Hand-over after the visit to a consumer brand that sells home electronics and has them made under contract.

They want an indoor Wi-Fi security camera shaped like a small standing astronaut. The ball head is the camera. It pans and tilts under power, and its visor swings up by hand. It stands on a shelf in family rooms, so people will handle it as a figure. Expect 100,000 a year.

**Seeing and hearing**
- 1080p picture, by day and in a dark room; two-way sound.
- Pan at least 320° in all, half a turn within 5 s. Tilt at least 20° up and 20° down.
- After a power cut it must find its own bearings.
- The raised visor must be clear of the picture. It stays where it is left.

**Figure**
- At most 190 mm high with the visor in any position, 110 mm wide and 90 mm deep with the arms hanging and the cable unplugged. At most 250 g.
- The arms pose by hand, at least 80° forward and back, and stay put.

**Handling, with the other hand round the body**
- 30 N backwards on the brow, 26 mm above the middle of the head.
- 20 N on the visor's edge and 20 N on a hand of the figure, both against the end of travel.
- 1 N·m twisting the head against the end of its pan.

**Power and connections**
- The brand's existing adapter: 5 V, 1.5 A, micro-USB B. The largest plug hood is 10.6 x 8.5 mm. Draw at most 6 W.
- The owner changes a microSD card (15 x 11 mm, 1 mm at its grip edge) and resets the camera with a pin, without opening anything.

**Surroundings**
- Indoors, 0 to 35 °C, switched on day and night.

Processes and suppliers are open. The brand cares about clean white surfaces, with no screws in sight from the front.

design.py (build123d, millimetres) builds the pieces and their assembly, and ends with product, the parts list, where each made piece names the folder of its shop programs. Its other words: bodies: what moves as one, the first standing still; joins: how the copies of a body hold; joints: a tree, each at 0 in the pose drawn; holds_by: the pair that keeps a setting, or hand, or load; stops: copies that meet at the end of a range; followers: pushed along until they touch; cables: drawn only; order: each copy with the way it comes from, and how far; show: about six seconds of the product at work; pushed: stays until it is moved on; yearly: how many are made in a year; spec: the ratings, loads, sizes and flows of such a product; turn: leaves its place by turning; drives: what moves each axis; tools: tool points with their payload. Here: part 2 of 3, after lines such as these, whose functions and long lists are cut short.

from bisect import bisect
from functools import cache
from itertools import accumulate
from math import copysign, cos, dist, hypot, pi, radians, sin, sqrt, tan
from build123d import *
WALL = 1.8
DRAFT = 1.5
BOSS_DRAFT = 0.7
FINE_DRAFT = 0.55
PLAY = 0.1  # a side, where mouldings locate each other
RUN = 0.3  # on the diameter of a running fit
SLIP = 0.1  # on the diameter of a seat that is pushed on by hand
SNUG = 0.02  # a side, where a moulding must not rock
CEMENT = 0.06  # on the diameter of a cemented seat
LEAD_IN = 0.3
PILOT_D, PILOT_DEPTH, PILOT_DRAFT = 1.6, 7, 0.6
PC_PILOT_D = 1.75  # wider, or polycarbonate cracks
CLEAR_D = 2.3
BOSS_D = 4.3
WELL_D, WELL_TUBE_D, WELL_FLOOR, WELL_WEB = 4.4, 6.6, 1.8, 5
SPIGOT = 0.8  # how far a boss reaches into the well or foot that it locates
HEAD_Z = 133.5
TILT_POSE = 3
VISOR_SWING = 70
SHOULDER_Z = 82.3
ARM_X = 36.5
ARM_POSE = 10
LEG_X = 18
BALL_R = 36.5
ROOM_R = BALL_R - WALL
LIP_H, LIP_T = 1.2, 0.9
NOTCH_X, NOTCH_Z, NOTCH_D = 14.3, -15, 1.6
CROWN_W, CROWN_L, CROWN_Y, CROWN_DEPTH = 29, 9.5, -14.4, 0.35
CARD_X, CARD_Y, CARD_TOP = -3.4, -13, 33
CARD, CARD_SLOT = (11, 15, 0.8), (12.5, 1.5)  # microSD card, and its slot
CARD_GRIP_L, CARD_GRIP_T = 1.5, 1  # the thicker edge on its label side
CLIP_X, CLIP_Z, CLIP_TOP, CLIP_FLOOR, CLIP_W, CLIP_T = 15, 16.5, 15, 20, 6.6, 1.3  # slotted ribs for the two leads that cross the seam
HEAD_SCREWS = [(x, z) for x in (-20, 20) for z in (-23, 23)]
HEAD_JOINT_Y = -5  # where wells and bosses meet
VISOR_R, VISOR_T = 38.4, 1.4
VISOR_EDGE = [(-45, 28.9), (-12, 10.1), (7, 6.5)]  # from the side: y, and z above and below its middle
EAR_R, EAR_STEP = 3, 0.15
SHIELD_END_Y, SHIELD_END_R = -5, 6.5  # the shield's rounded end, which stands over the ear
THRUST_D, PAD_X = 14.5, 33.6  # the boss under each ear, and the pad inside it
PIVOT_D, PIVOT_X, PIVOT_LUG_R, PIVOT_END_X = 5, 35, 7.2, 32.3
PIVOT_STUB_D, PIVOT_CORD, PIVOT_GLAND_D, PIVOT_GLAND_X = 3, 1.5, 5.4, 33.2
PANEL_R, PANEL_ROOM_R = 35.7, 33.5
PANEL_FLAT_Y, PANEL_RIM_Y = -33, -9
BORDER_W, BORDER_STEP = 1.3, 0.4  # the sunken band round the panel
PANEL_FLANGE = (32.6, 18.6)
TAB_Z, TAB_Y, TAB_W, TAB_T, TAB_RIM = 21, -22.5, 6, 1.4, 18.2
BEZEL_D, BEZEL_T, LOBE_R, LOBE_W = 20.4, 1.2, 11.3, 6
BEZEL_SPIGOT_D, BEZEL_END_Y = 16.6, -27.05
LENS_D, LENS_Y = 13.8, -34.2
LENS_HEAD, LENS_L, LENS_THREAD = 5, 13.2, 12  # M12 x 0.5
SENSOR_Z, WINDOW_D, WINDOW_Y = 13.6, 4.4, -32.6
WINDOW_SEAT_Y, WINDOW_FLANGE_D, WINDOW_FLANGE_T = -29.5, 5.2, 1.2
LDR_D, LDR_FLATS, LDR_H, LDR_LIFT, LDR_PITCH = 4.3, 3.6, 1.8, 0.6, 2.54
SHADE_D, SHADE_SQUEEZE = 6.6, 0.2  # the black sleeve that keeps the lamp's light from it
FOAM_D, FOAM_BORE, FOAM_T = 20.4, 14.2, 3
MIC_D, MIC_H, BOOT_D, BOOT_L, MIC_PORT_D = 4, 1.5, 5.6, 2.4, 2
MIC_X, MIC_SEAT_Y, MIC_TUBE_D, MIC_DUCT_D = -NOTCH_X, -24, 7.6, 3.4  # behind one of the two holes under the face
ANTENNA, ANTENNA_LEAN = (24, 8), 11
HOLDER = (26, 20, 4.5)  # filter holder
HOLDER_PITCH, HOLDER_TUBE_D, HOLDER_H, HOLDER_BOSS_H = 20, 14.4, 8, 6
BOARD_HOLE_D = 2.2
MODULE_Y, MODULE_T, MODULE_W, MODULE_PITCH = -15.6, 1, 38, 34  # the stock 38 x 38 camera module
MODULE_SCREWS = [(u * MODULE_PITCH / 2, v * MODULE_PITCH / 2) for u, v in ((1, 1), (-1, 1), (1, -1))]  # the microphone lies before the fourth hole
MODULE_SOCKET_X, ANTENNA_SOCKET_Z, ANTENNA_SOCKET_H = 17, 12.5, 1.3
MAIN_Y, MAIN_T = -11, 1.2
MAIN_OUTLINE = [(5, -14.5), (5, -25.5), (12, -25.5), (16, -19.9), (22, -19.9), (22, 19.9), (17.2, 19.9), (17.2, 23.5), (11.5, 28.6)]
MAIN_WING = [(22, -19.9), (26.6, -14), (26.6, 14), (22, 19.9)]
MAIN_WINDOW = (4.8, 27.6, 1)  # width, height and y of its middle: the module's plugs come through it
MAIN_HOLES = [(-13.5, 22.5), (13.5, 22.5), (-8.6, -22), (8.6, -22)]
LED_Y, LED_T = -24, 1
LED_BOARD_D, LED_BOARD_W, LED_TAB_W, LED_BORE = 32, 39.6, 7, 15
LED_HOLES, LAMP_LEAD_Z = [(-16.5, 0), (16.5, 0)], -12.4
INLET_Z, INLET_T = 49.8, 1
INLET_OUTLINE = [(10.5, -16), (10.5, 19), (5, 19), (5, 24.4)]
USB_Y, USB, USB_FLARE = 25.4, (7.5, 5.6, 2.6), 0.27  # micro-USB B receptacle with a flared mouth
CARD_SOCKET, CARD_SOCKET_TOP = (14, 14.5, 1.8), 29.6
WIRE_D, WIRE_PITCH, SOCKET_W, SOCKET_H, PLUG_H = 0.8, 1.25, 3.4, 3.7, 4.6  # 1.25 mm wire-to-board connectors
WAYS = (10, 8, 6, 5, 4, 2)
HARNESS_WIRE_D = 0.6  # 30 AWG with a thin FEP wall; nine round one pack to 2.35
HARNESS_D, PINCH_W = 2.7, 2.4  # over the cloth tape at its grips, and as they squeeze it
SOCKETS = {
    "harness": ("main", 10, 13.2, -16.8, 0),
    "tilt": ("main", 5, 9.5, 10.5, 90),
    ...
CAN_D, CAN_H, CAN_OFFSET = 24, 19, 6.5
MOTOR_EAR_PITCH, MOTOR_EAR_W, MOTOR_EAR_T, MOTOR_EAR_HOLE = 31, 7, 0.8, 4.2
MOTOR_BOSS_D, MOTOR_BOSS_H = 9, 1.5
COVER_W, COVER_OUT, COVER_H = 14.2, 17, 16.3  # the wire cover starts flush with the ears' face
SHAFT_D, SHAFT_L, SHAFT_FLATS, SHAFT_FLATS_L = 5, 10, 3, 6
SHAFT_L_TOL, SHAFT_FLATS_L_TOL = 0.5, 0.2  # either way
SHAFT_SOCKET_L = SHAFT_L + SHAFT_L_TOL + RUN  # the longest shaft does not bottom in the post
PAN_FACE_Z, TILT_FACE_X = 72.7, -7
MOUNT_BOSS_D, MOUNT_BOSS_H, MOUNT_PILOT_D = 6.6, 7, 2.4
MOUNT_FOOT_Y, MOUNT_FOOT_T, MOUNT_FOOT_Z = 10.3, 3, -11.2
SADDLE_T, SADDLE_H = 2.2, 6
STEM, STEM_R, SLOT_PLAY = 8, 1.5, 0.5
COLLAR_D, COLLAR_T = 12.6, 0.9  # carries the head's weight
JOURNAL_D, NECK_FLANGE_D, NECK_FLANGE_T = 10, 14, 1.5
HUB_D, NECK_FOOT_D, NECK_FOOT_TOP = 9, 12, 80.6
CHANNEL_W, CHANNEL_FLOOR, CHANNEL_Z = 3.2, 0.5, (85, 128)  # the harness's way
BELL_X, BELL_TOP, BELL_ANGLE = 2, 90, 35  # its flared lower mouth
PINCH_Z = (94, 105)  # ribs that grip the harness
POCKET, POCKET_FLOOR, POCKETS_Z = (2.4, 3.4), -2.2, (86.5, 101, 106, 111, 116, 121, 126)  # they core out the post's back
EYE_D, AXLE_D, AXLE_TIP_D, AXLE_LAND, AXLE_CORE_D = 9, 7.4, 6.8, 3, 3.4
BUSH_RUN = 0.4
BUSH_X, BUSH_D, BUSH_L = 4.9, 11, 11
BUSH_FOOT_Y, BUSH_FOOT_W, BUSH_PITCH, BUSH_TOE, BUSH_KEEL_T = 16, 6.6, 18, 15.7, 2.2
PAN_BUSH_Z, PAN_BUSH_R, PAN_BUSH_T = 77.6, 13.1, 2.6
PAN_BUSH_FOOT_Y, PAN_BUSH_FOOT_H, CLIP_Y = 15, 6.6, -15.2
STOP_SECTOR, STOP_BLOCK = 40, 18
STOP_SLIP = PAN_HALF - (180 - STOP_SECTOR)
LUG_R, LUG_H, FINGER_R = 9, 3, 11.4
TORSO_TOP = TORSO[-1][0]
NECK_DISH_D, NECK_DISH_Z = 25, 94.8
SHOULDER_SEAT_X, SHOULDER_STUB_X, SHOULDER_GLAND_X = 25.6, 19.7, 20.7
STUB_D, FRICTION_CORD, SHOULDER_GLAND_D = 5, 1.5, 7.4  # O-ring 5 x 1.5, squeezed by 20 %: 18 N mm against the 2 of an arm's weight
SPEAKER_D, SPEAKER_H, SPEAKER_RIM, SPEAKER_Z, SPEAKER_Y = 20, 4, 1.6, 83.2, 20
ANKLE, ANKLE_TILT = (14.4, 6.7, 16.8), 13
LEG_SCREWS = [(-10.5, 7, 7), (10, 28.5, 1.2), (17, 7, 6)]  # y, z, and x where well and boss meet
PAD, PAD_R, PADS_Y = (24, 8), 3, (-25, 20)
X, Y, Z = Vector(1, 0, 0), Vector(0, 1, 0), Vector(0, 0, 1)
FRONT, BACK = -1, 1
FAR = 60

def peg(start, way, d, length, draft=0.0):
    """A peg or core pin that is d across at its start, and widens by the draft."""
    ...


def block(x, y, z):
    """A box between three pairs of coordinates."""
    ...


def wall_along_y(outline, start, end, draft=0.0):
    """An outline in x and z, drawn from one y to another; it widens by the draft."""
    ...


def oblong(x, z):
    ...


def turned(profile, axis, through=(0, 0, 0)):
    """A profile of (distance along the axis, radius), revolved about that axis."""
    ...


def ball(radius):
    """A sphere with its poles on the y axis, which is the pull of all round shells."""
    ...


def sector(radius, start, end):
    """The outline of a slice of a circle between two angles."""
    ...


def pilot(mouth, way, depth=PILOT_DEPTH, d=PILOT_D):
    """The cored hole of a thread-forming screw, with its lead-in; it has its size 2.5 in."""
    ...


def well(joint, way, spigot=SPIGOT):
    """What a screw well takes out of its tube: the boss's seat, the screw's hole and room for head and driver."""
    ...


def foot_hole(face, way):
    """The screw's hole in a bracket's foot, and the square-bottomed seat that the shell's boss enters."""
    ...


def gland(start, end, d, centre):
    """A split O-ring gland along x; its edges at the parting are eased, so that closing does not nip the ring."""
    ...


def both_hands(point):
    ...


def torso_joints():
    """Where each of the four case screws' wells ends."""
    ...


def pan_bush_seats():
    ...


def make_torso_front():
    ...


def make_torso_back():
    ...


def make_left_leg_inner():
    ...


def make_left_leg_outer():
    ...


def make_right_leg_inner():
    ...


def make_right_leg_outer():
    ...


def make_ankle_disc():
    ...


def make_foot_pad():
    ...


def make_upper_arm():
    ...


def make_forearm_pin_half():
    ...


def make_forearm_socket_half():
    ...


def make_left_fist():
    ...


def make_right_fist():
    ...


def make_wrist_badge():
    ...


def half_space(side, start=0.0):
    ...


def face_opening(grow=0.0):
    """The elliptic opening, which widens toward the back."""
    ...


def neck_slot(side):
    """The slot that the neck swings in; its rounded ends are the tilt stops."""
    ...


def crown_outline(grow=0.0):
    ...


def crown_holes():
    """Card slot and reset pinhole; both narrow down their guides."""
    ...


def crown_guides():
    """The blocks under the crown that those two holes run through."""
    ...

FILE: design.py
def under_visor(radius):
    """How far along its axis a piece of this radius reaches, just clear of the visor's ear."""
    return sqrt((VISOR_R - VISOR_T) ** 2 - radius ** 2) - PLAY


def head_shell(side):
    """Half the ball, with the seats of the visor's pins."""
    with BuildPart() as room:
        add(ball(ROOM_R))
        for hand in (-1, 1):
            add(turned([(PAD_X - 0.08, 0), (PAD_X + 0.08, 10), (FAR, 10), (FAR, 0)], X * hand), mode=Mode.SUBTRACT)
            if side == BACK:  # a lip keeps the O-ring in its gland
                add(wall_along_y(oblong((hand * PIVOT_END_X, hand * BALL_R), (-PIVOT_GLAND_D / 2 - 1.3, PIVOT_GLAND_D / 2 + 1.3)), 0, 20, BOSS_DRAFT), mode=Mode.SUBTRACT)
    with BuildPart() as shell:
        add(ball(BALL_R))
        if side == BACK:
            rim, top = under_visor(THRUST_D / 2), under_visor(PIVOT_D / 2)
            add([turned([(PAD_X + 1, 0), (PAD_X + 1, THRUST_D / 2), (rim, THRUST_D / 2), (top, PIVOT_D / 2), (top, 0)], X * hand) for hand in (-1, 1)])
        add(half_space(side), mode=Mode.INTERSECT)
        add(room.part, mode=Mode.SUBTRACT)
    return shell.part


def head_bores(side):
    """The half bores of the visor's pins: gland, and journal; the front one is wider, for the lug."""
    journal, floor = (2 * PIVOT_LUG_R if side == FRONT else PIVOT_D) + RUN, PIVOT_GLAND_X if side == BACK else PIVOT_END_X
    r, step = journal / 2, PIVOT_X - PLAY
    return [turned([(PIVOT_END_X - 1, 0), (PIVOT_END_X - 1, (PIVOT_STUB_D + RUN) / 2), (step - 0.05, (PIVOT_STUB_D + RUN) / 2), (step, r), (VISOR_R, r), (VISOR_R, 0)], X * hand)
            + gland(hand * floor, hand * PIVOT_X, PIVOT_GLAND_D, (0, 0, 0)) for hand in (-1, 1)]


def seam_lip(outer, height):
    """The lip round the seam, which stops short of the visor's pins."""
    with BuildPart() as lip:
        add(turned([(8, ROOM_R - 0.65), (8, ROOM_R), (0.3, outer), (-height, outer - 0.05), (-height, ROOM_R - 0.5)], Y))
        add(wall_along_y(oblong((-FAR, FAR), (-10, 10)), 9, -5, DRAFT), mode=Mode.SUBTRACT)
    return lip.part


def head_joints():
    return [(x, HEAD_JOINT_Y, z) for x, z in HEAD_SCREWS]


def tilt_mount_seats():
    return [(TILT_FACE_X + MOUNT_FOOT_Z, MOUNT_FOOT_Y - SPIGOT, z) for z in (-MOTOR_EAR_PITCH / 2, MOTOR_EAR_PITCH / 2)]


def bush_seats():
    return [(BUSH_X + x, BUSH_FOOT_Y - SPIGOT, z) for x, z in ((BUSH_FOOT_W / 2, -BUSH_PITCH / 2), (BUSH_FOOT_W / 2, BUSH_PITCH / 2), (BUSH_TOE, 0))]


def panel_seats():
    return [(0, TAB_Y, z) for z in (-TAB_Z, TAB_Z)]


def main_board_seats():
    return [(x, MAIN_Y - MAIN_T, z) for x, z in MAIN_HOLES]


def notch_holes():
    """The two holes at the lower edge of the face, half in the shell and half in the panel."""
    return [peg((x, -FAR, NOTCH_Z), Y, NOTCH_D, FAR + MIC_SEAT_Y) for x in (-NOTCH_X, NOTCH_X)]


def to_the_wall(seat):
    """How far it is along y from a boss's end to the inside of the ball."""
    x, y, z = seat
    return sqrt(ROOM_R ** 2 - x ** 2 - z ** 2) - abs(y)


def make_head_front():
    seats = head_joints() + main_board_seats() + panel_seats()
    with BuildPart() as bosses:
        add([peg(seat, -Y, BOSS_D, 20, BOSS_DRAFT) for seat in seats] + crown_guides())
        add(ball(BALL_R - WALL / 2), mode=Mode.INTERSECT)
    with BuildPart() as front:
        add(head_shell(FRONT))
        add(seam_lip(ROOM_R + LIP_T - PLAY, LIP_H + PLAY), mode=Mode.SUBTRACT)
        add(bosses.part)
        add([face_opening(), neck_slot(FRONT), *head_bores(FRONT)], mode=Mode.SUBTRACT)
        add(notch_holes(), mode=Mode.SUBTRACT)
        add(crown_outline() - ball(BALL_R - CROWN_DEPTH), mode=Mode.SUBTRACT)
        add(crown_holes(), mode=Mode.SUBTRACT)
        add([pilot(seat, -Y, to_the_wall(seat)) for seat in head_joints() + main_board_seats()], mode=Mode.SUBTRACT)
        add([pilot(seat, -Y, 5.4) for seat in panel_seats()], mode=Mode.SUBTRACT)
    return front.part


def lead_clip(z, gap):
    """A rib with a slot that a lead is pressed into."""
    with BuildPart() as clip:
        add(wall_along_y(oblong((CLIP_X - CLIP_T / 2, CLIP_X + CLIP_T / 2), (z - CLIP_W / 2, z + CLIP_W / 2)), CLIP_TOP, BALL_R, BOSS_DRAFT))
        with BuildSketch(Plane.YZ.offset(CLIP_X)):
            side = [(CLIP_FLOOR, gap / 2 - 0.6), (CLIP_FLOOR - 0.6, gap / 2), (CLIP_TOP + 0.8, gap / 2 + 0.05), (CLIP_TOP - 0.1, gap / 2 + 0.7)]
            Polygon([(y, z + v) for y, v in side] + [(y, z - v) for y, v in side[::-1]], align=None)
        extrude(amount=2 * CLIP_T, both=True, mode=Mode.SUBTRACT)
    return clip.part


def make_head_rear():
    with BuildPart() as fittings:
        add([peg((x, y - SPIGOT, z), Y, WELL_TUBE_D, 40, BOSS_DRAFT) for x, y, z in head_joints()])
        add([peg(Vector(x, 0, z).normalized() * (ROOM_R - 1.5), Y, WELL_WEB + 0.6, 20, BOSS_DRAFT) for x, z in HEAD_SCREWS])  # ties each tube to the wall
        add([peg(seat, Y, BOSS_D, 22, BOSS_DRAFT) for seat in tilt_mount_seats() + bush_seats()])
        add([lead_clip(-CLIP_Z, PINCH_W), lead_clip(CLIP_Z, 2.6 * WIRE_D)])
        add(ball(BALL_R - WALL / 2), mode=Mode.INTERSECT)
    with BuildPart() as rear:
        add(head_shell(BACK))
        add(seam_lip(ROOM_R + LIP_T - 2 * PLAY, LIP_H))
        add(fittings.part)
        add([neck_slot(BACK), *head_bores(BACK)], mode=Mode.SUBTRACT)
        add([cut for joint in head_joints() for cut in well(joint, Y)], mode=Mode.SUBTRACT)
        add([pilot(seat, Y, min(to_the_wall(seat), 14)) for seat in tilt_mount_seats() + bush_seats()], mode=Mode.SUBTRACT)
    return rear.part


def visor_dome(radius):
    """Half a ball that runs on behind its centre with draft."""
    with BuildPart() as dome:
        with BuildSketch(Plane.XY):
            with BuildLine():
                RadiusArc((0, -radius), (radius, 0), -radius)
                Polyline((radius, 0), (radius + 12 * tan(radians(BOSS_DRAFT)), 12), (0, 12), (0, -radius))
            make_face()
        revolve(axis=Axis.Y)
    return dome.part.rotate(Axis.Y, 90)


def ear_relief():
    """The skin by which the ears lie lower than the shield, whose edges run on to a rounded end."""
    (y0, z0), (y1, z1), _ = VISOR_EDGE
    end = z1 + (z1 - z0) / (y1 - y0) * (SHIELD_END_Y - y1)
    with BuildSketch(Plane.YZ) as shield:
        Polygon((y0, -z0), (SHIELD_END_Y, -end), (SHIELD_END_Y, end), (y0, z0), align=None)
        fillet(shield.vertices().group_by(Axis.X)[-1], SHIELD_END_R)
        offset(amount=0.05)
    with BuildPart() as relief:
        add(block((-45, 45), (y1, FAR / 2), (-FAR / 4, FAR / 4)))
        extrude(shield.sketch, amount=FAR, both=True, mode=Mode.SUBTRACT)
        add(visor_dome(VISOR_R - EAR_STEP), mode=Mode.SUBTRACT)
    return relief.part


def visor_pin(hand):
    """Journal, stub for the O-ring, and the lug that meets the rear shell with the visor shut, and again open."""
    root, r = VISOR_R - VISOR_T + 0.4, PIVOT_STUB_D / 2
    with BuildPart() as pin:
        add(turned([(PIVOT_END_X, 0), (PIVOT_END_X, r - LEAD_IN), (PIVOT_END_X + LEAD_IN, r), (PIVOT_X, r), (PIVOT_X, PIVOT_D / 2), (root, PIVOT_D / 2), (root, 0)], X * hand))
        with BuildSketch(Plane.YZ.offset(hand * PIVOT_X)):
            add(sector(PIVOT_LUG_R, 90.2 + VISOR_SWING, 269.8))
        extrude(amount=hand * (root - PIVOT_X))
    return pin.part


def make_visor():
    with BuildPart() as visor:
        with BuildSketch(Plane.YZ) as outline:
            with BuildLine():
                Polyline(VISOR_EDGE + [(y, -z) for y, z in VISOR_EDGE[::-1]], close=True)
            make_face()
            fillet(outline.vertices().group_by(Axis.X)[-1], EAR_R)
        extrude(amount=45, both=True)
        add(visor_dome(VISOR_R), mode=Mode.INTERSECT)
        add(visor_dome(VISOR_R - VISOR_T), mode=Mode.SUBTRACT)
        add(ear_relief(), mode=Mode.SUBTRACT)
        add([visor_pin(hand) for hand in (-1, 1)])
    return visor.part


def panel_room(radius, flat_y):
    return ball(radius) & half_space(BACK, flat_y)


def module_seats():
    return [(x, MODULE_Y - MODULE_T, z) for x, z in MODULE_SCREWS]


def make_face_panel():
    microphone = Vector(MIC_X, MIC_SEAT_Y, NOTCH_Z)
    with BuildPart() as flange:
        for depth, lean in ((0, 0), (40, 0.7)):
            with BuildSketch(Plane.XZ.offset(depth)):
                Ellipse(PANEL_FLANGE[0] - lean, PANEL_FLANGE[1] - lean)
        loft(ruled=True)
        lobes = [(x, z, BOSS_D) for x, z in MODULE_SCREWS] + [(MIC_X, NOTCH_Z, MIC_TUBE_D)]
        add([peg((x, PANEL_FLAT_Y, z), Y, d + 1.4, 20, BOSS_DRAFT) for x, z, d in lobes])
        add(ball(ROOM_R - PLAY / 2), mode=Mode.INTERSECT)
    with BuildPart() as fittings:
        add([peg((x, LED_Y - LED_T, z), -Y, BOSS_D, 10, BOSS_DRAFT) for x, z in LED_HOLES])
        add([peg(seat, -Y, BOSS_D, 12, BOSS_DRAFT) for seat in module_seats()])
        add(peg(microphone + Y * BOOT_L, -Y, MIC_TUBE_D, 10, BOSS_DRAFT))
        add(peg(microphone + Y, -Y, MIC_DUCT_D, 10, -BOSS_DRAFT), mode=Mode.SUBTRACT)
        add(peg((0, WINDOW_SEAT_Y, SENSOR_Z), -Y, WINDOW_D + 1.8, 4))
        with BuildSketch(Plane.YZ):
            rim = TAB_RIM
            with BuildLine():
                Polyline((TAB_Y + TAB_T, rim - 0.9), (TAB_Y + TAB_T, rim + 0.4), (TAB_Y, rim + 0.4), (-32, rim + 0.2), (-32, rim - 1.1), close=True)
            make_face()
            mirror(about=Plane.XZ)
        extrude(amount=TAB_W / 2, both=True)
        add(panel_room(PANEL_ROOM_R + 0.5, PANEL_FLAT_Y + 0.5), mode=Mode.INTERSECT)
    with BuildPart() as panel:
        add(panel_room(PANEL_R, PANEL_FLAT_Y))
        add(face_opening(-BORDER_W), mode=Mode.INTERSECT)
        add(panel_room(PANEL_R - BORDER_STEP, PANEL_FLAT_Y) & face_opening(-0.12))
        add(flange.part & half_space(BACK, PANEL_FLAT_Y))
        add(half_space(BACK, PANEL_RIM_Y), mode=Mode.SUBTRACT)
        add(panel_room(PANEL_ROOM_R, PANEL_FLAT_Y + WALL), mode=Mode.SUBTRACT)
        add(fittings.part)
        with BuildSketch(Plane.XZ.offset(-TAB_Y - TAB_T)):
            with Locations((0, TAB_Z), (0, -TAB_Z)):
                Circle(TAB_W / 2)
            with Locations((0, TAB_Z - 1.5), (0, 1.5 - TAB_Z)):
                Rectangle(TAB_W, 3)
            with Locations((0, TAB_Z), (0, -TAB_Z)):
                Circle(CLEAR_D / 2, mode=Mode.SUBTRACT)
        extrude(amount=TAB_T)
        add([peg(-Y * FAR, Y, BEZEL_SPIGOT_D, FAR), peg((0, -FAR, SENSOR_Z), Y, WINDOW_D, FAR)], mode=Mode.SUBTRACT)
        add(peg((0, WINDOW_SEAT_Y, SENSOR_Z), Y, SHADE_D + PLAY, 2, DRAFT), mode=Mode.SUBTRACT)
        add([peg(microphone, Y, BOOT_D, 4, BOSS_DRAFT), *notch_holes()], mode=Mode.SUBTRACT)
        add([pilot(seat, -Y, 5.6, PC_PILOT_D) for seat in module_seats()], mode=Mode.SUBTRACT)
        add([pilot((x, LED_Y - LED_T, z), -Y, 4.7, PC_PILOT_D) for x, z in LED_HOLES], mode=Mode.SUBTRACT)
    return panel.part


def make_lens_bezel():
    with BuildPart() as bezel:
        with BuildSketch() as face:
            Circle(BEZEL_D / 2)
            with PolarLocations(LOBE_R - 1, 4):
                Trapezoid(LOBE_W + 1.6, 2, 62, rotation=-90)
            fillet(face.vertices(), 0.5)
        extrude(amount=BEZEL_T)
        r, end = (BEZEL_SPIGOT_D - CEMENT) / 2, PANEL_FLAT_Y - BEZEL_END_Y
        add(turned([(0, 0), (0, r), (-WALL, r), (end + LEAD_IN, r - 0.08), (end, r - LEAD_IN), (end, 0)], Z))
        add(peg(Z * BEZEL_T, -Z, LENS_D + 0.2, 10, BOSS_DRAFT), mode=Mode.SUBTRACT)
    return bezel.part


def make_sensor_window():
    r, flange, length = (WINDOW_D - CEMENT) / 2, WINDOW_FLANGE_D / 2, WINDOW_SEAT_Y - WINDOW_Y
    with BuildPart() as window:
        add(turned([(length, 0), (length, r - LEAD_IN), (length - LEAD_IN, r), (0, r), (0, flange), (-WINDOW_FLANGE_T, flange), (-WINDOW_FLANGE_T, 1.2), (1.6, 1.1), (1.6, 0)], Z))
    return window.part


def make_sensor_shade():
    """It grips the photoresistor, stands on the LED board and cups the window's flange."""
    r, bore, cup = SHADE_D / 2, LDR_D / 2 - 0.1, WINDOW_FLANGE_D / 2
    length = LED_Y - LED_T - WINDOW_SEAT_Y
    seat = length - WINDOW_FLANGE_T + SHADE_SQUEEZE
    with BuildPart() as shade:
        add(turned([(0, bore), (0, r), (length, r), (length, cup + 0.15), (seat, cup), (seat, bore)], Z))
    return shade.part


def make_lens_foam():
    with BuildPart() as foam:
        with BuildSketch():
            Circle(FOAM_D / 2)
            Circle(FOAM_BORE / 2, mode=Mode.SUBTRACT)
        extrude(amount=FOAM_T)
    return foam.part


# ---------------------------------------------------------------- neck and drives

def shaft_socket(plane):
    """A slip seat for the motor's shaft, from the face of the motor's ears; ramps lead its two flats into a snug slot, held to 0.03."""
    mouth, depth = MOTOR_BOSS_H + 0.2, SHAFT_SOCKET_L
    shoulder, flat = depth - SHAFT_FLATS_L + SHAFT_FLATS_L_TOL, SHAFT_FLATS / 2 + SNUG
    floor = (SHAFT_D + SNUG) / 2
    r = floor + (depth - mouth - LEAD_IN) * tan(radians(FINE_DRAFT))
    with BuildPart() as socket:
        with BuildSketch(Plane.YZ):
            side = [(r + 1, 0), (r + 1, shoulder), (r - 0.1, shoulder), (flat, shoulder + 1.3), (flat, depth)]
            Polygon(side + [(-y, z) for y, z in side[::-1]], align=None)
        extrude(amount=SHAFT_D, both=True)
        add(turned([(0, 0), (0, r + LEAD_IN), (mouth, r + LEAD_IN), (mouth + LEAD_IN, r), (depth, floor), (depth, 0)], Z), mode=Mode.INTERSECT)
    return plane * socket.part


def axle_lands(grow):
    """The tilt axle's two lands, or their bores, from the bush's face: distance and radius."""
    r, tip, lean = (AXLE_D + grow) / 2, (AXLE_TIP_D + grow) / 2, AXLE_LAND * tan(radians(PILOT_DRAFT))
    return [(AXLE_LAND, r - lean), (BUSH_L - AXLE_LAND, tip + lean)]


def make_neck_post():
    foot = PAN_FACE_Z + MOTOR_BOSS_H + 0.2
    under, seat = TORSO_TOP - WALL - 0.5, NECK_DISH_Z + 0.06
    with BuildPart() as post:
        add(turned([(foot, 0), (foot + 0.1, NECK_FOOT_D / 2 - LEAD_IN), (foot + 0.4, NECK_FOOT_D / 2), (NECK_FOOT_TOP, NECK_FOOT_D / 2), (NECK_FOOT_TOP + 1, HUB_D / 2),
                    (under - NECK_FLANGE_T, HUB_D / 2), (under - NECK_FLANGE_T + 0.1, NECK_FLANGE_D / 2), (under - 0.1, NECK_FLANGE_D / 2), (under, JOURNAL_D / 2),
                    (seat, JOURNAL_D / 2), (seat + 0.03, COLLAR_D / 2), (seat + COLLAR_T, COLLAR_D / 2), (seat + COLLAR_T + 0.1, 0)], Z))
        with BuildSketch(Plane.XY.offset(foot + PLAY)):
            add(sector(LUG_R, 90 - STOP_SECTOR / 2, 90 + STOP_SECTOR / 2))
        extrude(amount=LUG_H - 2 * PLAY)
        with BuildSketch(Plane.XY.offset(seat + 0.5)) as stem:
            half, lean = STEM / 2, STEM / 2 * tan(radians(DRAFT))
            Polygon((0, -half), (half, lean - half), (half, half - lean), (0, half), (-half, half - lean), (-half, lean - half), align=None)
            fillet(stem.vertices().filter_by(lambda corner: abs(corner.X) > 1), STEM_R)
        extrude(amount=HEAD_Z - seat - 0.5)
        # Eye for the tilt shaft, and the axle that runs in the bush
        face, shoulder, end = TILT_FACE_X + MOTOR_BOSS_H + 0.2, BUSH_X - 0.15, BUSH_X + BUSH_L
        add(turned([(face, 0), (face, EYE_D / 2 - 0.1), (0, EYE_D / 2), (shoulder, EYE_D / 2 - 0.1), (shoulder, AXLE_D / 2),
                    *((BUSH_X + x, r) for x, r in axle_lands(0)), (end - LEAD_IN, AXLE_TIP_D / 2), (end, AXLE_TIP_D / 2 - LEAD_IN), (end, 0)], X, Z * HEAD_Z))
        add(peg((half + 1.5, 0, HEAD_Z), X, AXLE_CORE_D - 0.3, end, BOSS_DRAFT), mode=Mode.SUBTRACT)
        with BuildSketch(Plane.YZ.offset(CHANNEL_FLOOR)):
            with Locations((0, sum(CHANNEL_Z) / 2)):
                SlotOverall(CHANNEL_Z[1] - CHANNEL_Z[0], CHANNEL_W, rotation=90)
        extrude(amount=NECK_FLANGE_D, taper=-BOSS_DRAFT, mode=Mode.SUBTRACT)
        with BuildSketch(Plane.YZ.offset(BELL_X)):
            with Locations((0, (CHANNEL_Z[0] + BELL_TOP) / 2)):
                SlotOverall(BELL_TOP - CHANNEL_Z[0], CHANNEL_W - 0.1, rotation=90)
        extrude(amount=HUB_D / 2 - BELL_X, taper=-BELL_ANGLE, mode=Mode.SUBTRACT)
        with BuildSketch(Plane.YZ.offset(POCKET_FLOOR)):
            with Locations([(0, z) for z in POCKETS_Z]):
                SlotOverall(POCKET[1], POCKET[0], rotation=90)
        extrude(amount=-3, mode=Mode.SUBTRACT)
        add([peg((0, way * (PINCH_W / 2 + 0.7), z), X, 1.4, STEM / 2 - 0.6, -BOSS_DRAFT) for z in PINCH_Z for way in (-1, 1)])
        add(shaft_socket(PAN_MOTOR), mode=Mode.SUBTRACT)
        add(shaft_socket(Pos(Z=HEAD_Z) * TILT_MOTOR), mode=Mode.SUBTRACT)
    return post.part


def bush_holes():
    return [foot_hole((x - BUSH_X, y + SPIGOT, z), Y) for x, y, z in bush_seats()]


def make_tilt_bush():
    bore, tip = (AXLE_D + BUSH_RUN) / 2, (AXLE_TIP_D + BUSH_RUN) / 2
    with BuildPart() as bush:
        add(peg((0, 0, 0), X, BUSH_D, BUSH_L, -DRAFT))
        with BuildSketch(Plane.YZ):
            Rectangle(BUSH_FOOT_Y - 1, BUSH_D - 1, align=(Align.MIN, Align.CENTER))
        extrude(amount=WALL)
        for width, length in ((BUSH_PITCH + BUSH_FOOT_W, BUSH_FOOT_W), (BUSH_FOOT_W + 0.3, BUSH_TOE + BUSH_FOOT_W / 2)):
            with BuildSketch(Plane.YZ):
                with Locations((BUSH_FOOT_Y + 0.1, 0)):
                    Rectangle(MOUNT_FOOT_T + 0.1, width, align=(Align.MAX, Align.CENTER))
            extrude(amount=length, taper=FINE_DRAFT)
        with BuildSketch(Plane.YZ):  # the keel runs from the barrel to the toe
            Rectangle(BUSH_FOOT_Y - 1, BUSH_KEEL_T, align=(Align.MIN, Align.CENTER))
        extrude(amount=BUSH_L, taper=FINE_DRAFT)
        add(turned([(0, 0), (0, bore + LEAD_IN), (LEAD_IN, bore), *axle_lands(BUSH_RUN), (BUSH_L, tip), (BUSH_L, 0)], X), mode=Mode.SUBTRACT)
        add(bush_holes(), mode=Mode.SUBTRACT)
    return bush.part


def make_stop_ring():
    with BuildPart() as ring:
        with BuildSketch():
            Circle(FINGER_R)
            Circle((MOTOR_BOSS_D + BUSH_RUN + RUN) / 2, mode=Mode.SUBTRACT)
        extrude(amount=MOTOR_BOSS_H)
        with BuildSketch(Plane.XY.offset(MOTOR_BOSS_H)):
            add(sector(FINGER_R, -90 - STOP_SECTOR / 2, -90 + STOP_SECTOR / 2))
            Circle(NECK_FOOT_D / 2 + 0.4, mode=Mode.SUBTRACT)
        extrude(amount=LUG_H, taper=BOSS_DRAFT)
    return ring.part


def pan_bush_holes():
    return [foot_hole((x, y + SPIGOT, z - PAN_BUSH_Z), Y) for x, y, z in pan_bush_seats()]


def make_pan_bush():
    """A plain bearing on a foot; the post's lug comes through a notch in the bore, and turns inside the skirt."""
    bore, gap = (NECK_FOOT_D + BUSH_RUN) / 2, STOP_SLIP + STOP_SECTOR / 2 + 0.1
    with BuildPart() as bush:
        with BuildSketch():
            Circle(PAN_BUSH_R)
            Rectangle(2 * PAN_BUSH_R - 1, PAN_BUSH_FOOT_Y - 1, align=(Align.CENTER, Align.MIN))
            with Locations((0, CLIP_Y + 0.6)):
                RectangleRounded(HARNESS_D + 3.6, HARNESS_D + 3.6, 1)
            with Locations((0, CLIP_Y)):
                Circle(HARNESS_D / 2, mode=Mode.SUBTRACT)
                Rectangle(PINCH_W, 4, align=(Align.CENTER, Align.MAX), mode=Mode.SUBTRACT)
        extrude(amount=PAN_BUSH_T)
        with BuildSketch():
            add([sector(FINGER_R + 1, start, start + STOP_BLOCK) for start in (gap - 90, 270 - gap - STOP_BLOCK)])
            Circle(LUG_R + RUN, mode=Mode.SUBTRACT)
        extrude(amount=0.1 - LUG_H)
        add(turned([(0, FINGER_R + RUN / 2), (0, PAN_BUSH_R - 0.05), (0.1 - LUG_H, PAN_BUSH_R - 0.1), (0.1 - LUG_H, FINGER_R + RUN / 2 + LEAD_IN),
                    (0.1 + LEAD_IN - LUG_H, FINGER_R + RUN / 2)], Z))
        with BuildSketch():
            with Locations((0, PAN_BUSH_FOOT_Y + 0.03)):
                Rectangle(MOTOR_EAR_PITCH + PAN_BUSH_FOOT_H, MOUNT_FOOT_T + 0.06, align=(Align.CENTER, Align.MAX))
        extrude(amount=PAN_BUSH_FOOT_H, taper=FINE_DRAFT)
        add(turned([(0, 0), (0, bore), (PAN_BUSH_T - LEAD_IN, bore), (PAN_BUSH_T, bore + LEAD_IN), (PAN_BUSH_T, 0)], Z), mode=Mode.SUBTRACT)
        with BuildSketch():
            add(sector(LUG_R + 0.25, 87 - STOP_SECTOR / 2, 93 + STOP_SECTOR / 2))
        extrude(amount=PAN_BUSH_T, mode=Mode.SUBTRACT)
        add(pan_bush_holes(), mode=Mode.SUBTRACT)
    return bush.part


def motor_ears():
    return both_hands((MOTOR_EAR_PITCH / 2, CAN_OFFSET))


def mount_holes():
    return [foot_hole((x, MOUNT_FOOT_Y, MOUNT_FOOT_Z), Y) for x, _ in motor_ears()]


def make_motor_mount():
    """A saddle round the can, with two feet, and behind each ear a boss whose spigot fills the ear's hole; both axes use it."""
    top, r = Plane.XY.offset(-MOTOR_EAR_T), (MOTOR_EAR_HOLE - SLIP) / 2
    with BuildPart() as mount:
        with BuildSketch(top):
            with Locations((0, CAN_OFFSET)):
                Circle(CAN_D / 2 + 0.2 + SADDLE_T)
                Circle(CAN_D / 2 + 0.2, mode=Mode.SUBTRACT)
                Rectangle(FAR, FAR, align=(Align.CENTER, Align.MIN), mode=Mode.SUBTRACT)
        extrude(amount=-SADDLE_H, taper=BOSS_DRAFT)
        add([peg((x, y, -MOTOR_EAR_T), -Z, MOUNT_BOSS_D, MOUNT_BOSS_H, -BOSS_DRAFT) for x, y in motor_ears()])
        with BuildSketch(top):
            with Locations([(x, MOUNT_FOOT_Y + 0.1) for x, _ in motor_ears()]):
                Rectangle(MOUNT_BOSS_D, MOUNT_FOOT_T + 0.2, align=(Align.CENTER, Align.MAX))
        extrude(amount=MOUNT_FOOT_Z + MOTOR_EAR_T - MOUNT_BOSS_D / 2, taper=FINE_DRAFT)
        add([turned([(-MOTOR_EAR_T, 0), (-MOTOR_EAR_T, r), (-LEAD_IN, r), (-PLAY, r - 0.2), (-PLAY, 0)], Z, (x, y, 0)) for x, y in motor_ears()])
        add([peg((x, y, 0), -Z, MOUNT_PILOT_D, MOUNT_BOSS_H + 1, -PILOT_DRAFT) for x, y in motor_ears()], mode=Mode.SUBTRACT)
        add(mount_holes(), mode=Mode.SUBTRACT)
    return mount.part


# ---------------------------------------------------------------- boards

def both_halves(outline):
    return outline + [(-x, y) for x, y in outline[::-1]]


def holder_holes():
    return both_hands((HOLDER_PITCH / 2, 0))


def make_main_board():
    width, height, y = MAIN_WINDOW
    with BuildPart() as bare:
        with BuildSketch() as shape:
            for outline in (both_halves(MAIN_OUTLINE), MAIN_WING):
                Polygon(outline, align=None)
            with Locations((MODULE_SOCKET_X, y)):
                Rectangle(width, height, mode=Mode.SUBTRACT)
            fillet(shape.vertices(), 1)
            with Locations(MAIN_HOLES):
                Circle(BOARD_HOLE_D / 2, mode=Mode.SUBTRACT)
        extrude(amount=MAIN_T)
    return bare.part


def make_inlet_board():
    with BuildPart() as bare:
        with BuildSketch() as shape:
            Polygon(both_halves(INLET_OUTLINE), align=None)
            fillet(shape.vertices(), 1)
        extrude(amount=INLET_T)
    return bare.part


def make_led_board():
    with BuildPart() as bare:
        with BuildSketch() as shape:
            Circle(LED_BOARD_D / 2)
            Rectangle(LED_BOARD_W, LED_TAB_W)
            with Locations((0, SENSOR_Z)):
                Circle(SHADE_D / 2)
            fillet(shape.vertices(), 1.5)
            Circle(LED_BORE / 2, mode=Mode.SUBTRACT)
            with Locations(LED_HOLES):
                Circle(BOARD_HOLE_D / 2, mode=Mode.SUBTRACT)
        extrude(amount=LED_T)
    return bare.part


# ---------------------------------------------------------------- bought parts

def make_stepper_can():
    with BuildPart() as can:
        with Locations((0, CAN_OFFSET, -CAN_H)):
            Cylinder(CAN_D / 2, CAN_H, align=(Align.CENTER, Align.CENTER, Align.MIN))
        fillet(can.edges().group_by(Axis.Z)[0], 0.8)
        with BuildSketch(Plane.XY.offset(-MOTOR_EAR_T)):
            with Locations((0, CAN_OFFSET)):
                SlotCenterToCenter(MOTOR_EAR_PITCH, MOTOR_EAR_W)
            with Locations(motor_ears()):
                Circle(MOTOR_EAR_HOLE / 2, mode=Mode.SUBTRACT)
        extrude(amount=MOTOR_EAR_T)
        Cylinder(MOTOR_BOSS_D / 2, MOTOR_BOSS_H, align=(Align.CENTER, Align.CENTER, Align.MIN))
        Cylinder(SHAFT_D / 2 + 0.05, 12, mode=Mode.SUBTRACT)
    return can.part


def make_stepper_cover():
    with BuildPart() as cover:
        with Locations((0, CAN_OFFSET)):
            Box(COVER_W, COVER_OUT, COVER_H, align=(Align.CENTER, Align.MIN, Align.MAX))
            Cylinder(CAN_D / 2, 2 * CAN_H, mode=Mode.SUBTRACT)
    return cover.part

def make_stepper_shaft():
    with BuildPart() as shaft:
        add(peg(Z * -5.5, Z, SHAFT_D, SHAFT_L - SHAFT_FLATS_L + 5.5))
        with BuildSketch():
            Circle(SHAFT_D / 2)
            Rectangle(SHAFT_D, SHAFT_FLATS, mode=Mode.INTERSECT)
        extrude(amount=SHAFT_L)
        chamfer(shaft.faces().sort_by(Axis.Z)[-1].edges(), LEAD_IN)
    return shaft.part


def make_tapping_screw(d, length):
    head, high = 1.9 * d, 0.83 * d
    with BuildPart() as screw:
        add(turned([(-length, 0), (-length, 0.1 * d), (0.8 * d - length, d / 2), (0, d / 2), (0, head / 2), (0.58 * high, head / 2), (high, 0.34 * head), (high, 0)], Z))
        with Locations((0, 0, high)), PolarLocations(0, 2, angular_range=180):
            Box(d, d / 4, high, mode=Mode.SUBTRACT)
    return screw.part


def under_board(x, y, turn):
    return Location((x, y, 0), (0, 0, turn)) * Rot(Y=180)


def make_camera_module():
    """Image sensor on the front; processor, flash, radio and the sockets on the back."""
    with BuildPart() as module:
        with BuildSketch():
            RectangleRounded(MODULE_W, MODULE_W, 2)
            with GridLocations(MODULE_PITCH, MODULE_PITCH, 2, 2):
                Circle(BOARD_HOLE_D / 2, mode=Mode.SUBTRACT)
            with Locations(holder_holes()):
                Circle(BOARD_HOLE_D / 2, mode=Mode.SUBTRACT)
        extrude(amount=MODULE_T)
        add(block((-3.2, 3.2), (-2.6, 2.6), (MODULE_T, MODULE_T + 0.8)))
        add([block(x, y, (0, -0.9)) for x, y in (((-5, 5), (-14, -4)), ((-14, -9), (6, 12)), ((6, 10), (8, 12)))])
        add(peg((MODULE_SOCKET_X, ANTENNA_SOCKET_Z, 0), -Z, 2, ANTENNA_SOCKET_H))
        add([under_board(x, y, turn) * make_wire_socket(ways) for name, ways, x, y, turn in SOCKETS.values() if name == "module"])
    return module.part


def make_photoresistor():
    with BuildPart() as cell:
        with BuildSketch(Plane.XY.offset(LDR_LIFT)):
            Circle(LDR_D / 2)
            Rectangle(LDR_D, LDR_FLATS, mode=Mode.INTERSECT)
        extrude(amount=LDR_H)
        add([peg((x, y, 0), Z, 0.8, LDR_LIFT) for x, y in both_hands((LDR_PITCH / 2, 0))])  # its leads in their solder
    return cell.part


def make_filter_holder():
    with BuildPart() as holder:
        with BuildSketch():
            RectangleRounded(*HOLDER[:2], 4)
        extrude(amount=HOLDER[2])
        add([peg((0, 0, 0), Z, HOLDER_TUBE_D, HOLDER_H), *(peg((x, y, 0), Z, BOSS_D, HOLDER_BOSS_H) for x, y in holder_holes())])
        Box(13, 13, 4, mode=Mode.SUBTRACT)  # room for the sensor
        add([peg(Z * 1, Z, 8, 5), peg(Z * (HOLDER[2] - 0.5), Z, LENS_THREAD, HOLDER_H)], mode=Mode.SUBTRACT)
        add([peg((x, y, 0), Z, PILOT_D, HOLDER_BOSS_H - 0.5) for x, y in holder_holes()], mode=Mode.SUBTRACT)
    return holder.part


def make_lens_barrel():
    r = LENS_D / 2
    with BuildPart() as barrel:
        add(turned([(0, 4.5), (0, r - 0.2), (-0.2, r), (-LENS_HEAD, r), (-LENS_HEAD, LENS_THREAD / 2), (-LENS_L, LENS_THREAD / 2),
                    (-LENS_L, 0), (-2, 0), (-2, 3), (-1, 3), (-0.9, 3.7), (-0.4, 3.8)], Z))
    return barrel.part


def make_lens_glass():
    with BuildPart() as glass:
        with BuildSketch(Plane.XZ):
            with BuildLine():
                Polyline((0, -0.4), (0, -2), (3, -2), (3, -1.1))
                TangentArc((0, -0.4), (3, -1.1), tangent=(1, 0))
            make_face()
        revolve(axis=Axis.Z)
    return glass.part


def o_ring(bore, cord):
    with BuildPart() as ring:
        Torus((bore + cord) / 2, cord / 2)
    return ring.part


def make_friction_ring():
    return o_ring(STUB_D, FRICTION_CORD)


def make_visor_ring():
    return o_ring(PIVOT_STUB_D, PIVOT_CORD)


def make_microphone():
    with BuildPart() as capsule:
        Cylinder(MIC_D / 2, MIC_H, align=(Align.CENTER, Align.CENTER, Align.MAX))
        with Locations((-0.85, 0, -MIC_H), (0.85, 0, -MIC_H)):
            Cylinder(0.45, 0.4)
    return capsule.part


def make_microphone_boot():
    r, bore = BOOT_D / 2 + 0.15, 0.94 * MIC_D / 2
    with BuildPart() as boot:
        add(turned([(0, MIC_PORT_D / 2), (0, r), (-BOOT_L, r), (-BOOT_L, bore), (-0.8, bore), (-0.8, MIC_PORT_D / 2)], Z))
    return boot.part


def make_speaker_basket():
    r, rim = SPEAKER_D / 2, SPEAKER_D / 2 - SPEAKER_RIM
    with BuildPart() as basket:
        add(turned([(0, r), (-1, r), (-1, rim - 0.3), (-2.5, 7.3), (-2.5, 5), (-SPEAKER_H, 5), (-SPEAKER_H, 0), (-2, 0), (-2, 7), (-0.5, rim - 0.8), (-0.5, rim), (0, rim)], Z))
        with PolarLocations(6.1, 6):
            Cylinder(0.7, 10, mode=Mode.SUBTRACT)
        add(block((-2, 2), (-6.9, -5.2), (-2.4, -3.2)))  # solder tags
    return basket.part


def make_speaker_cone():
    rim = SPEAKER_D / 2 - SPEAKER_RIM
    line = [(-0.6, 0), (-0.8, 2), (-1.4, 3.6), (-0.5, rim - 2), (-0.5, rim)]
    with BuildPart() as cone:
        add(turned(line + [(z + 0.25, r) for z, r in line[::-1]], Z))
    return cone.part


def make_antenna():
    """A flexible printed strip, as it lies on the inside of the crown."""
    with BuildPart() as strip:
        add(ball(ROOM_R))
        add(ball(ROOM_R - 0.25), mode=Mode.SUBTRACT)
        add(block((-ANTENNA[0] / 2, ANTENNA[0] / 2), (-ANTENNA[1] / 2, ANTENNA[1] / 2), (0, FAR)), mode=Mode.INTERSECT)
    return strip.part


def make_card_socket():
    w, length, high = CARD_SOCKET
    with BuildPart() as socket:
        Box(w, length, high, align=(Align.CENTER, Align.MAX, Align.MIN))
        with Locations((0, 0, MAIN_Y - MAIN_T - CARD_Y)):
            Box(CARD[0] + 0.1, 2 * (CARD[1] - CARD_TOP + CARD_SOCKET_TOP), CARD[2] - 0.03, mode=Mode.SUBTRACT)
    return socket.part


def make_memory_card():
    with BuildPart() as card:
        with BuildSketch():
            RectangleRounded(*CARD[:2], 0.8, align=(Align.CENTER, Align.MAX))
        extrude(amount=CARD[2] / 2, both=True)
        with BuildSketch(Plane.XY.offset(-CARD[2] / 2)):
            RectangleRounded(*CARD[:2], 0.8, align=(Align.CENTER, Align.MAX))
            Rectangle(FAR, CARD_GRIP_L, align=(Align.CENTER, Align.MAX), mode=Mode.INTERSECT)
        extrude(amount=CARD_GRIP_T)
    return card.part


def make_usb_socket():
    w, length, high = USB
    with BuildPart() as socket:
        with BuildSketch(Plane.XZ) as mouth:
            Polygon((1 - w / 2, 0), (w / 2 - 1, 0), (w / 2, 1), (w / 2, high), (-w / 2, high), (-w / 2, 1), align=None)
        extrude(amount=length)
        with BuildSketch(Plane.XZ):
            offset(mouth.sketch, -0.3, kind=Kind.INTERSECTION)
        extrude(amount=length - 1.5, mode=Mode.SUBTRACT)
        for grow, mode in ((0, Mode.ADD), (-0.3, Mode.SUBTRACT)):  # the flare
            for y, flare in ((-0.2, 0), (0.2, USB_FLARE)):
                with BuildSketch(Plane.XZ.offset(-y)):
                    offset(mouth.sketch, grow + flare - 0.01, kind=Kind.INTERSECTION)
            loft(mode=mode)
        add(block((-2.5, 2.5), (-1.2, 1 - length), (1.3, 1.9)))  # tongue with the five contacts
    return socket.part


def plug_body(ways, grow, low, high):
    """The keyed outline of a wire plug."""
    half = (ways - 1) * WIRE_PITCH / 2 + 0.9 + grow
    return block((-half, half), (-1 - grow, 1 + grow), (low, high)) + block((-0.4 - grow, 0.4 + grow), (0, 1.35 + grow), (low, high))


def make_wire_socket(ways):
    with BuildPart() as socket:
        Box((ways - 1) * WIRE_PITCH + 3, SOCKET_W, SOCKET_H, align=(Align.CENTER, Align.CENTER, Align.MIN))
        add(plug_body(ways, 0, 1, PLUG_H), mode=Mode.SUBTRACT)
    return socket.part


def make_wire_plug(ways):
    with BuildPart() as plug:
        add(plug_body(ways, 0.01, 1, PLUG_H))
        with Locations((0, 0, PLUG_H)), GridLocations(WIRE_PITCH, 0, ways, 1):
            Box(0.8, 1, 2, mode=Mode.SUBTRACT)
    return plug.part


# ---------------------------------------------------------------- places

HEAD = Pos(0, 0, HEAD_Z) * Rot(X=TILT_POSE)
PAN_MOTOR = Pos(0, 0, PAN_FACE_Z)
TILT_MOTOR = Plane((TILT_FACE_X, 0, 0), x_dir=-Z, z_dir=X).location
ARMS = [Pos(0, 0, SHOULDER_Z) * Rot(X=-ARM_POSE) * Pos(X=hand * ARM_X) for hand in (1, -1)]
ARM_SIDES = [ARMS[0], ARMS[1] * Rot(Z=180)]  # upper arm, forearm and badge serve both sides
BOARD_Y = {"main": MAIN_Y, "module": MODULE_Y, "led": LED_Y}
BOARDS = {**{name: HEAD * Plane.XZ.offset(-y).location for name, y in BOARD_Y.items()}, "inlet": Pos(0, 0, INLET_Z)}


def facing(point, way):
    return Plane(point, z_dir=way).location


def forward(y, z=0.0):
    """A place in the head for a piece whose z axis looks out of the face."""
    return HEAD * Plane((0, y, z), x_dir=X, z_dir=-Y).location


def socket_place(name):
    board_name, _, x, y, turn = SOCKETS[name]
    if board_name == "inlet":
        return BOARDS[board_name] * Location((x, y, INLET_T), (0, 0, turn))
    return BOARDS[board_name] * under_board(x, y, turn)


def plugs_with(ways):
    return [name for name, socket in SOCKETS.items() if socket[1] == ways]


def sockets_with(ways):
    """Those that are soldered on here; the camera module brings its own."""
    return [name for name in plugs_with(ways) if SOCKETS[name][0] != "module"]


if __name__ == "__main__":
    screw_5, screw_6, screw_8, screw_16 = (make_tapping_screw(2, length) for length in (5, 6, 8, 16))
    motor_screw = make_tapping_screw(2.9, 6.5)
    motors = [PAN_MOTOR, HEAD * TILT_MOTOR]
    can, cover, shaft, mount = make_stepper_can(), make_stepper_cover(), make_stepper_shaft(), make_motor_mount()
    upper_arm, pin_half, socket_half, badge = make_upper_arm(), make_forearm_pin_half(), make_forearm_socket_half(), make_wrist_badge()
    disc, pad, friction_ring, visor_ring = make_ankle_disc(), make_foot_pad(), make_friction_ring(), make_visor_ring()
    wire_sockets = {ways: make_wire_socket(ways) for ways in WAYS}
    wire_plugs = {ways: make_wire_plug(ways) for ways in wire_sockets}
    speaker = Plane((0, SPEAKER_Y, SPEAKER_Z), x_dir=Z, z_dir=Y).location
    card_place = forward(MAIN_Y - MAIN_T, CARD_SOCKET_TOP) * Pos(X=CARD_X)
    assembly = Compound(children=[
        Location() * make_torso_back(),  # Torso back-1
        Location() * make_torso_front(),  # Torso front-1
        Pos(X=LEG_X) * make_left_leg_inner(),  # Left leg inner-1
        Pos(X=LEG_X) * make_left_leg_outer(),  # Left leg outer-1
        Pos(X=-LEG_X) * make_right_leg_inner(),  # Right leg inner-1
        Pos(X=-LEG_X) * make_right_leg_outer(),  # Right leg outer-1
        *[Location((hand * (LEG_X + ANKLE[0]), *ANKLE[1:]), (0, 0, 90 - 90 * hand)) * disc for hand in (1, -1)],  # Ankle disc
        *[Pos(hand * LEG_X, y, 0.06) * pad for hand in (1, -1) for y in PADS_Y],  # Foot pad
        *[place * upper_arm for place in ARM_SIDES],  # Upper arm
        *[place * pin_half for place in ARM_SIDES],  # Forearm pin half
        *[place * socket_half for place in ARM_SIDES],  # Forearm socket half
        *[place * badge for place in ARM_SIDES],  # Wrist badge
        ARMS[0] * make_left_fist(),  # Left fist-1
        ARMS[1] * make_right_fist(),  # Right fist-1
        Location() * make_neck_post(),  # Neck post-1
        PAN_MOTOR * Pos(Z=0.02) * make_stop_ring(),  # Stop ring-1
        Pos(Z=PAN_BUSH_Z) * make_pan_bush(),  # Pan bush-1
        *[place * mount for place in motors],  # Motor mount
        *[place * can for place in motors],  # Stepper can
        *[place * cover for place in motors],  # Stepper cover
        *[place * shaft for place in (PAN_MOTOR, Pos(Z=HEAD_Z) * TILT_MOTOR)],  # Stepper shaft
        HEAD * Pos(X=BUSH_X) * make_tilt_bush(),  # Tilt bush-1
        HEAD * make_head_front(),  # Head front-1
        HEAD * make_head_rear(),  # Head rear-1
        HEAD * make_visor(),  # Visor-1
        *[HEAD * facing(X * hand * (PIVOT_GLAND_X + PIVOT_X) / 2, X) * visor_ring for hand in (1, -1)],  # Visor ring
        *[facing((hand * (SHOULDER_GLAND_X + 1), 0, SHOULDER_Z), X) * friction_ring for hand in (1, -1)],  # Friction ring
        HEAD * make_face_panel(),  # Face panel-1
        forward(PANEL_FLAT_Y) * make_lens_bezel(),  # Lens bezel-1
        forward(WINDOW_SEAT_Y, z=SENSOR_Z) * make_sensor_window(),  # Sensor window-1
        forward(LED_Y - LED_T) * make_lens_foam(),  # Lens foam-1
        forward(LED_Y - LED_T, SENSOR_Z) * make_photoresistor(),  # Photoresistor-1
        forward(LED_Y - LED_T, SENSOR_Z) * make_sensor_shade(),  # Sensor shade-1
        forward(MIC_SEAT_Y, NOTCH_Z) * Pos(X=MIC_X) * make_microphone_boot(),  # Microphone boot-1
        forward(MIC_SEAT_Y + 0.8, NOTCH_Z) * Pos(X=MIC_X) * make_microphone(),  # Microphone-1
        BOARDS["module"] * make_camera_module(),  # Camera module-1
        BOARDS["main"] * make_main_board(),  # Main board-1
        BOARDS["led"] * make_led_board(),  # LED board-1
        BOARDS["inlet"] * make_inlet_board(),  # Inlet board-1
        forward(MODULE_Y - MODULE_T) * make_filter_holder(),  # Filter holder-1
        forward(LENS_Y) * make_lens_barrel(),  # Lens barrel-1
        forward(LENS_Y) * make_lens_glass(),  # Lens glass-1
        card_place * make_card_socket(),  # Card socket-1
        card_place * Pos(0, CARD_TOP - CARD_SOCKET_TOP, MAIN_Y - MAIN_T - CARD_Y) * make_memory_card(),  # Memory card-1
        HEAD * Rot(X=ANTENNA_LEAN) * make_antenna(),  # Antenna-1
        Pos(0, USB_Y, INLET_Z + INLET_T) * make_usb_socket(),  # USB socket-1
        speaker * make_speaker_basket(),  # Speaker basket-1
        speaker * make_speaker_cone(),  # Speaker cone-1
        *[socket_place(name) * wire_sockets[10] for name in sockets_with(10)],  # Socket 10 way
        *[socket_place(name) * wire_sockets[8] for name in sockets_with(8)],  # Socket 8 way
        *[socket_place(name) * wire_sockets[6] for name in sockets_with(6)],  # Socket 6 way
        *[socket_place(name) * wire_sockets[5] for name in sockets_with(5)],  # Socket 5 way
        *[socket_place(name) * wire_sockets[4] for name in sockets_with(4)],  # Socket 4 way
        *[socket_place(name) * wire_sockets[2] for name in sockets_with(2)],  # Socket 2 way
        *[socket_place(name) * wire_plugs[10] for name in plugs_with(10)],  # Plug 10 way
        *[socket_place(name) * wire_plugs[8] for name in plugs_with(8)],  # Plug 8 way
        *[socket_place(name) * wire_plugs[6] for name in plugs_with(6)],  # Plug 6 way
        *[socket_place(name) * wire_plugs[5] for name in plugs_with(5)],  # Plug 5 way
        *[socket_place(name) * wire_plugs[4] for name in plugs_with(4)],  # Plug 4 way
        *[socket_place(name) * wire_plugs[2] for name in plugs_with(2)],  # Plug 2 way
        *[facing((hand * (LEG_X + x - WELL_FLOOR), y, z), -X * hand) * screw_8 for hand in (1, -1) for y, z, x in LEG_SCREWS],  # Leg screw
        *[facing((x, y + WELL_FLOOR, z), Y) * screw_8 for x, y, z in torso_joints()[:2]],  # Chest screw
        *[facing((x, y + WELL_FLOOR, z), Y) * screw_16 for x, y, z in torso_joints()[2:]],  # Hip screw
        *[HEAD * facing((x, y + WELL_FLOOR, z), Y) * screw_8 for x, y, z in head_joints()],  # Head screw
        *[place * Pos(x, y, 0) * motor_screw for place in motors for x, y in motor_ears()],  # Motor screw
        *[place * facing((x, MOUNT_FOOT_Y - MOUNT_FOOT_T, MOUNT_FOOT_Z), -Y) * screw_8 for place in motors for x, _ in motor_ears()],  # Mount screw
        *[place * facing((x, y + SPIGOT - MOUNT_FOOT_T, z), -Y) * screw_8 for place, seats in ((HEAD, bush_seats()), (Location(), pan_bush_seats())) for x, y, z in seats],  # Bush screw
        *[HEAD * facing((x, y + TAB_T, z), Y) * screw_6 for x, y, z in panel_seats()],  # Panel screw
        *[HEAD * facing((x, LED_Y, z), Y) * screw_5 for x, z in LED_HOLES],  # LED board screw
        *[HEAD * facing((x, MAIN_Y, z), Y) * screw_6 for x, z in MAIN_HOLES],  # Main board screw
        *[HEAD * facing((x, MODULE_Y, z), Y) * screw_6 for x, z in MODULE_SCREWS],  # Module screw
        *[HEAD * facing((x, MODULE_Y, z), Y) * screw_6 for x, z in holder_holes()],  # Holder screw
    ])


# ---------------------------------------------------------------- product

WHITE, BLACK = "white plastic", "black plastic"
STEPPER = "geared stepper 24BYJ48, 5 V, 70 ohm, 1:64, can 24 mm, shaft 5 mm with flats 2.95 to 3, lead from the side of the cover"
LENS = "board lens M12 x 0.5, 3.6 mm, f/2.1"
SPEAKER = "small loudspeaker 20 x 4, 8 ohm, 0.5 W"
MOTOR_WIRES, PAIR = ("red", "orange", "yellow", "pink", "blue"), ("red", "black")
HARNESS_WIRES = ("white", "grey", "black", "black", "red", "red", *MOTOR_WIRES[1:])
SIGNAL_WIRES = ("black", "brown", "orange", "yellow", "green", "blue", "grey", "white")


def made(name, material, finish):
    return {name: {"folder": name.lower().replace(" ", "_"), "material": material, "finish": finish}}


def copies(name, *numbers):
    return [f"{name}-{number}" for number in numbers or (1,)]


def socket(name):
    board_name, ways, *_ = SOCKETS[name]
    return "Camera module-1" if board_name == "module" else f"Socket {ways} way-{sockets_with(ways).index(name) + 1}"


def plug(name):
    ways = SOCKETS[name][1]
    return f"Plug {ways} way-{plugs_with(ways).index(name) + 1}"


def at(place, point):
    return [round(v, 2) for v in (place * Pos(point)).position]


def way(place, direction):
    return [round(v, 3) for v in (place * Pos(direction)).position - place.position]


def put(names, source, travel):
    return {"put": [names] if isinstance(names, str) else names, "from": list(source), "travel": travel}


def cable(d, finish, *points):
    """Each point: its body, the place and the heading there; those on the head count from the ball's centre."""
    frames = [(body, HEAD if body == "head" else Location(), point, heading) for body, point, heading in points]
    return {"d": d, "finish": finish, "through": [[body, at(frame, point), way(frame, Vector(heading).normalized())] for body, frame, point, heading in frames]}


def lead(colours, *points, d=WIRE_D):
    """Single wires that run as a bundle; at a point with a fourth item they lie side by side along that direction."""
    count, wires = len(colours), [[] for _ in colours]
    ring = count if count < 7 else count - 1  # of seven or more, one runs in the middle
    side = points[-1][3]
    for (body, point, heading, *row), (_, _, after, *_) in reversed(list(zip(points, points[1:] + points[-1:]))):
        heading, after = Vector(heading).normalized(), Vector(after).normalized()
        side = side - (heading + after) * (side.dot(heading) / (1 + heading.dot(after)))  # it turns with the bundle
        for k, wire in enumerate(wires):
            turn = 2 * pi * k / ring
            aside = (side * cos(turn) + heading.cross(side) * sin(turn)) * (d / 2 / sin(pi / ring)) * (k < ring)
            wire.insert(0, (body, Vector(point) + (row[0] * WIRE_PITCH * ((count - 1) / 2 - k) if row else aside), heading))
    return [cable(d, f"{colour} plastic", *wire) for colour, wire in zip(colours, wires)]


def plug_end(name, heading=-1):
    """Where the wires leave (1) or enter (-1) a plug, and the way along it toward pin 1, which takes a lead's first wire."""
    board_name, _, x, y, turn = SOCKETS[name]
    if board_name == "inlet":
        return "stand", (x, y, INLET_Z + INLET_T + PLUG_H), Z * heading, -X
    return "head", (x, BOARD_Y[board_name] + PLUG_H, y), Y * heading, Z if turn else X


def module_lead(name, colours):
    """An arch of wires from the camera module, through the main board's window, to the socket beside it."""
    _, _, x, z, _ = SOCKETS[name]
    arch = [("head", (MODULE_SOCKET_X + 0.6, -3, z), (0.1, 1, 0), Z), ("head", (x - 2.5, 3, z), X, Z), ("head", (x + 0.6, -1.5, z), -Y, Z)]
    return lead(colours, plug_end(f"module {name}", 1), *arch, plug_end(name), d=HARNESS_WIRE_D)


def service_loop(up):
    """From a clip in the rear shell: the spare length that lets the shells lie side by side."""
    points = [((CLIP_X, CLIP_FLOOR - 1.4, CLIP_Z), X), ((23, 16.5, 12.5), (0.7, -0.45, -0.55)), ((28, 10, 6), (0.35, -0.9, -0.25)),
              ((29.5, 2.5, 10), (-0.1, -0.45, 0.9)), ((24.5, 3.5, 16.5), (-0.8, 0.55, 0.15)), ((19.5, 9.5, 14.5), (-0.85, 0.4, -0.2))]
    return [("head", (x, y, up * z), (u, v, up * w)) for (x, y, z), (u, v, w) in points]


AHEAD, BEHIND = way(HEAD, -Y), way(HEAD, Y)
ARM_AHEAD, ARM_BEHIND = way(ARMS[0], -Y), way(ARMS[0], Y)
MAIN_SOCKETS, MODULE_SOCKETS, INLET_SOCKETS = ([name for name, (on, *_) in SOCKETS.items() if on == board_name] for board_name in ("main", "module", "inlet"))
HEAD_PLUGS = [plug(name) for name in MAIN_SOCKETS + MODULE_SOCKETS]


def arm_copies(number, name):
    return [f"{piece}-{number}" for piece in ("Upper arm", "Forearm pin half", "Forearm socket half", "Wrist badge")] + [f"{name} fist-1", f"Friction ring-{number}"]


def arm_steps(number, name, hand):
    upper, pins, sockets, badge, fist, ring = arm_copies(number, name)
    closing = ARM_BEHIND if hand > 0 else ARM_AHEAD
    return {"group": f"{name} arm", "steps": [{"put": [pins]}, put([upper, fist], closing, 20), put(sockets, closing, 20),
                                               put(badge, X * hand, 10), put(ring, -X * hand, 8)]}


def leg_steps(number, name, hand):
    return {"group": f"{name} leg", "steps": [
        {"put": [f"{name} leg outer-1"]}, put(f"{name} leg inner-1", -X * hand, 20),
        put(copies("Leg screw", *range(3 * number - 2, 3 * number + 1)), -X * hand, 35),
        put(f"Ankle disc-{number}", X * hand, 10), put(copies("Foot pad", 2 * number - 1, 2 * number), -Z, 5)]}


def motor_steps(number, out):
    return [{"put": [f"Motor mount-{number}"]}, put([f"Stepper {part}-{number}" for part in ("can", "cover", "shaft")], out, 25),
            put(copies("Motor screw", 2 * number - 1, 2 * number), out, 12)]


product = {
    "name": "Astronaut pan and tilt home security camera",
    "yearly": 100000,
    "pieces": {
        **made("Torso front", "ABS", WHITE), **made("Torso back", "ABS", WHITE),
        **made("Left leg inner", "ABS", WHITE), **made("Left leg outer", "ABS", WHITE),
        **made("Right leg inner", "ABS", WHITE), **made("Right leg outer", "ABS", WHITE),
        **made("Ankle disc", "ABS", BLACK), **made("Foot pad", "rubber", "black rubber"),
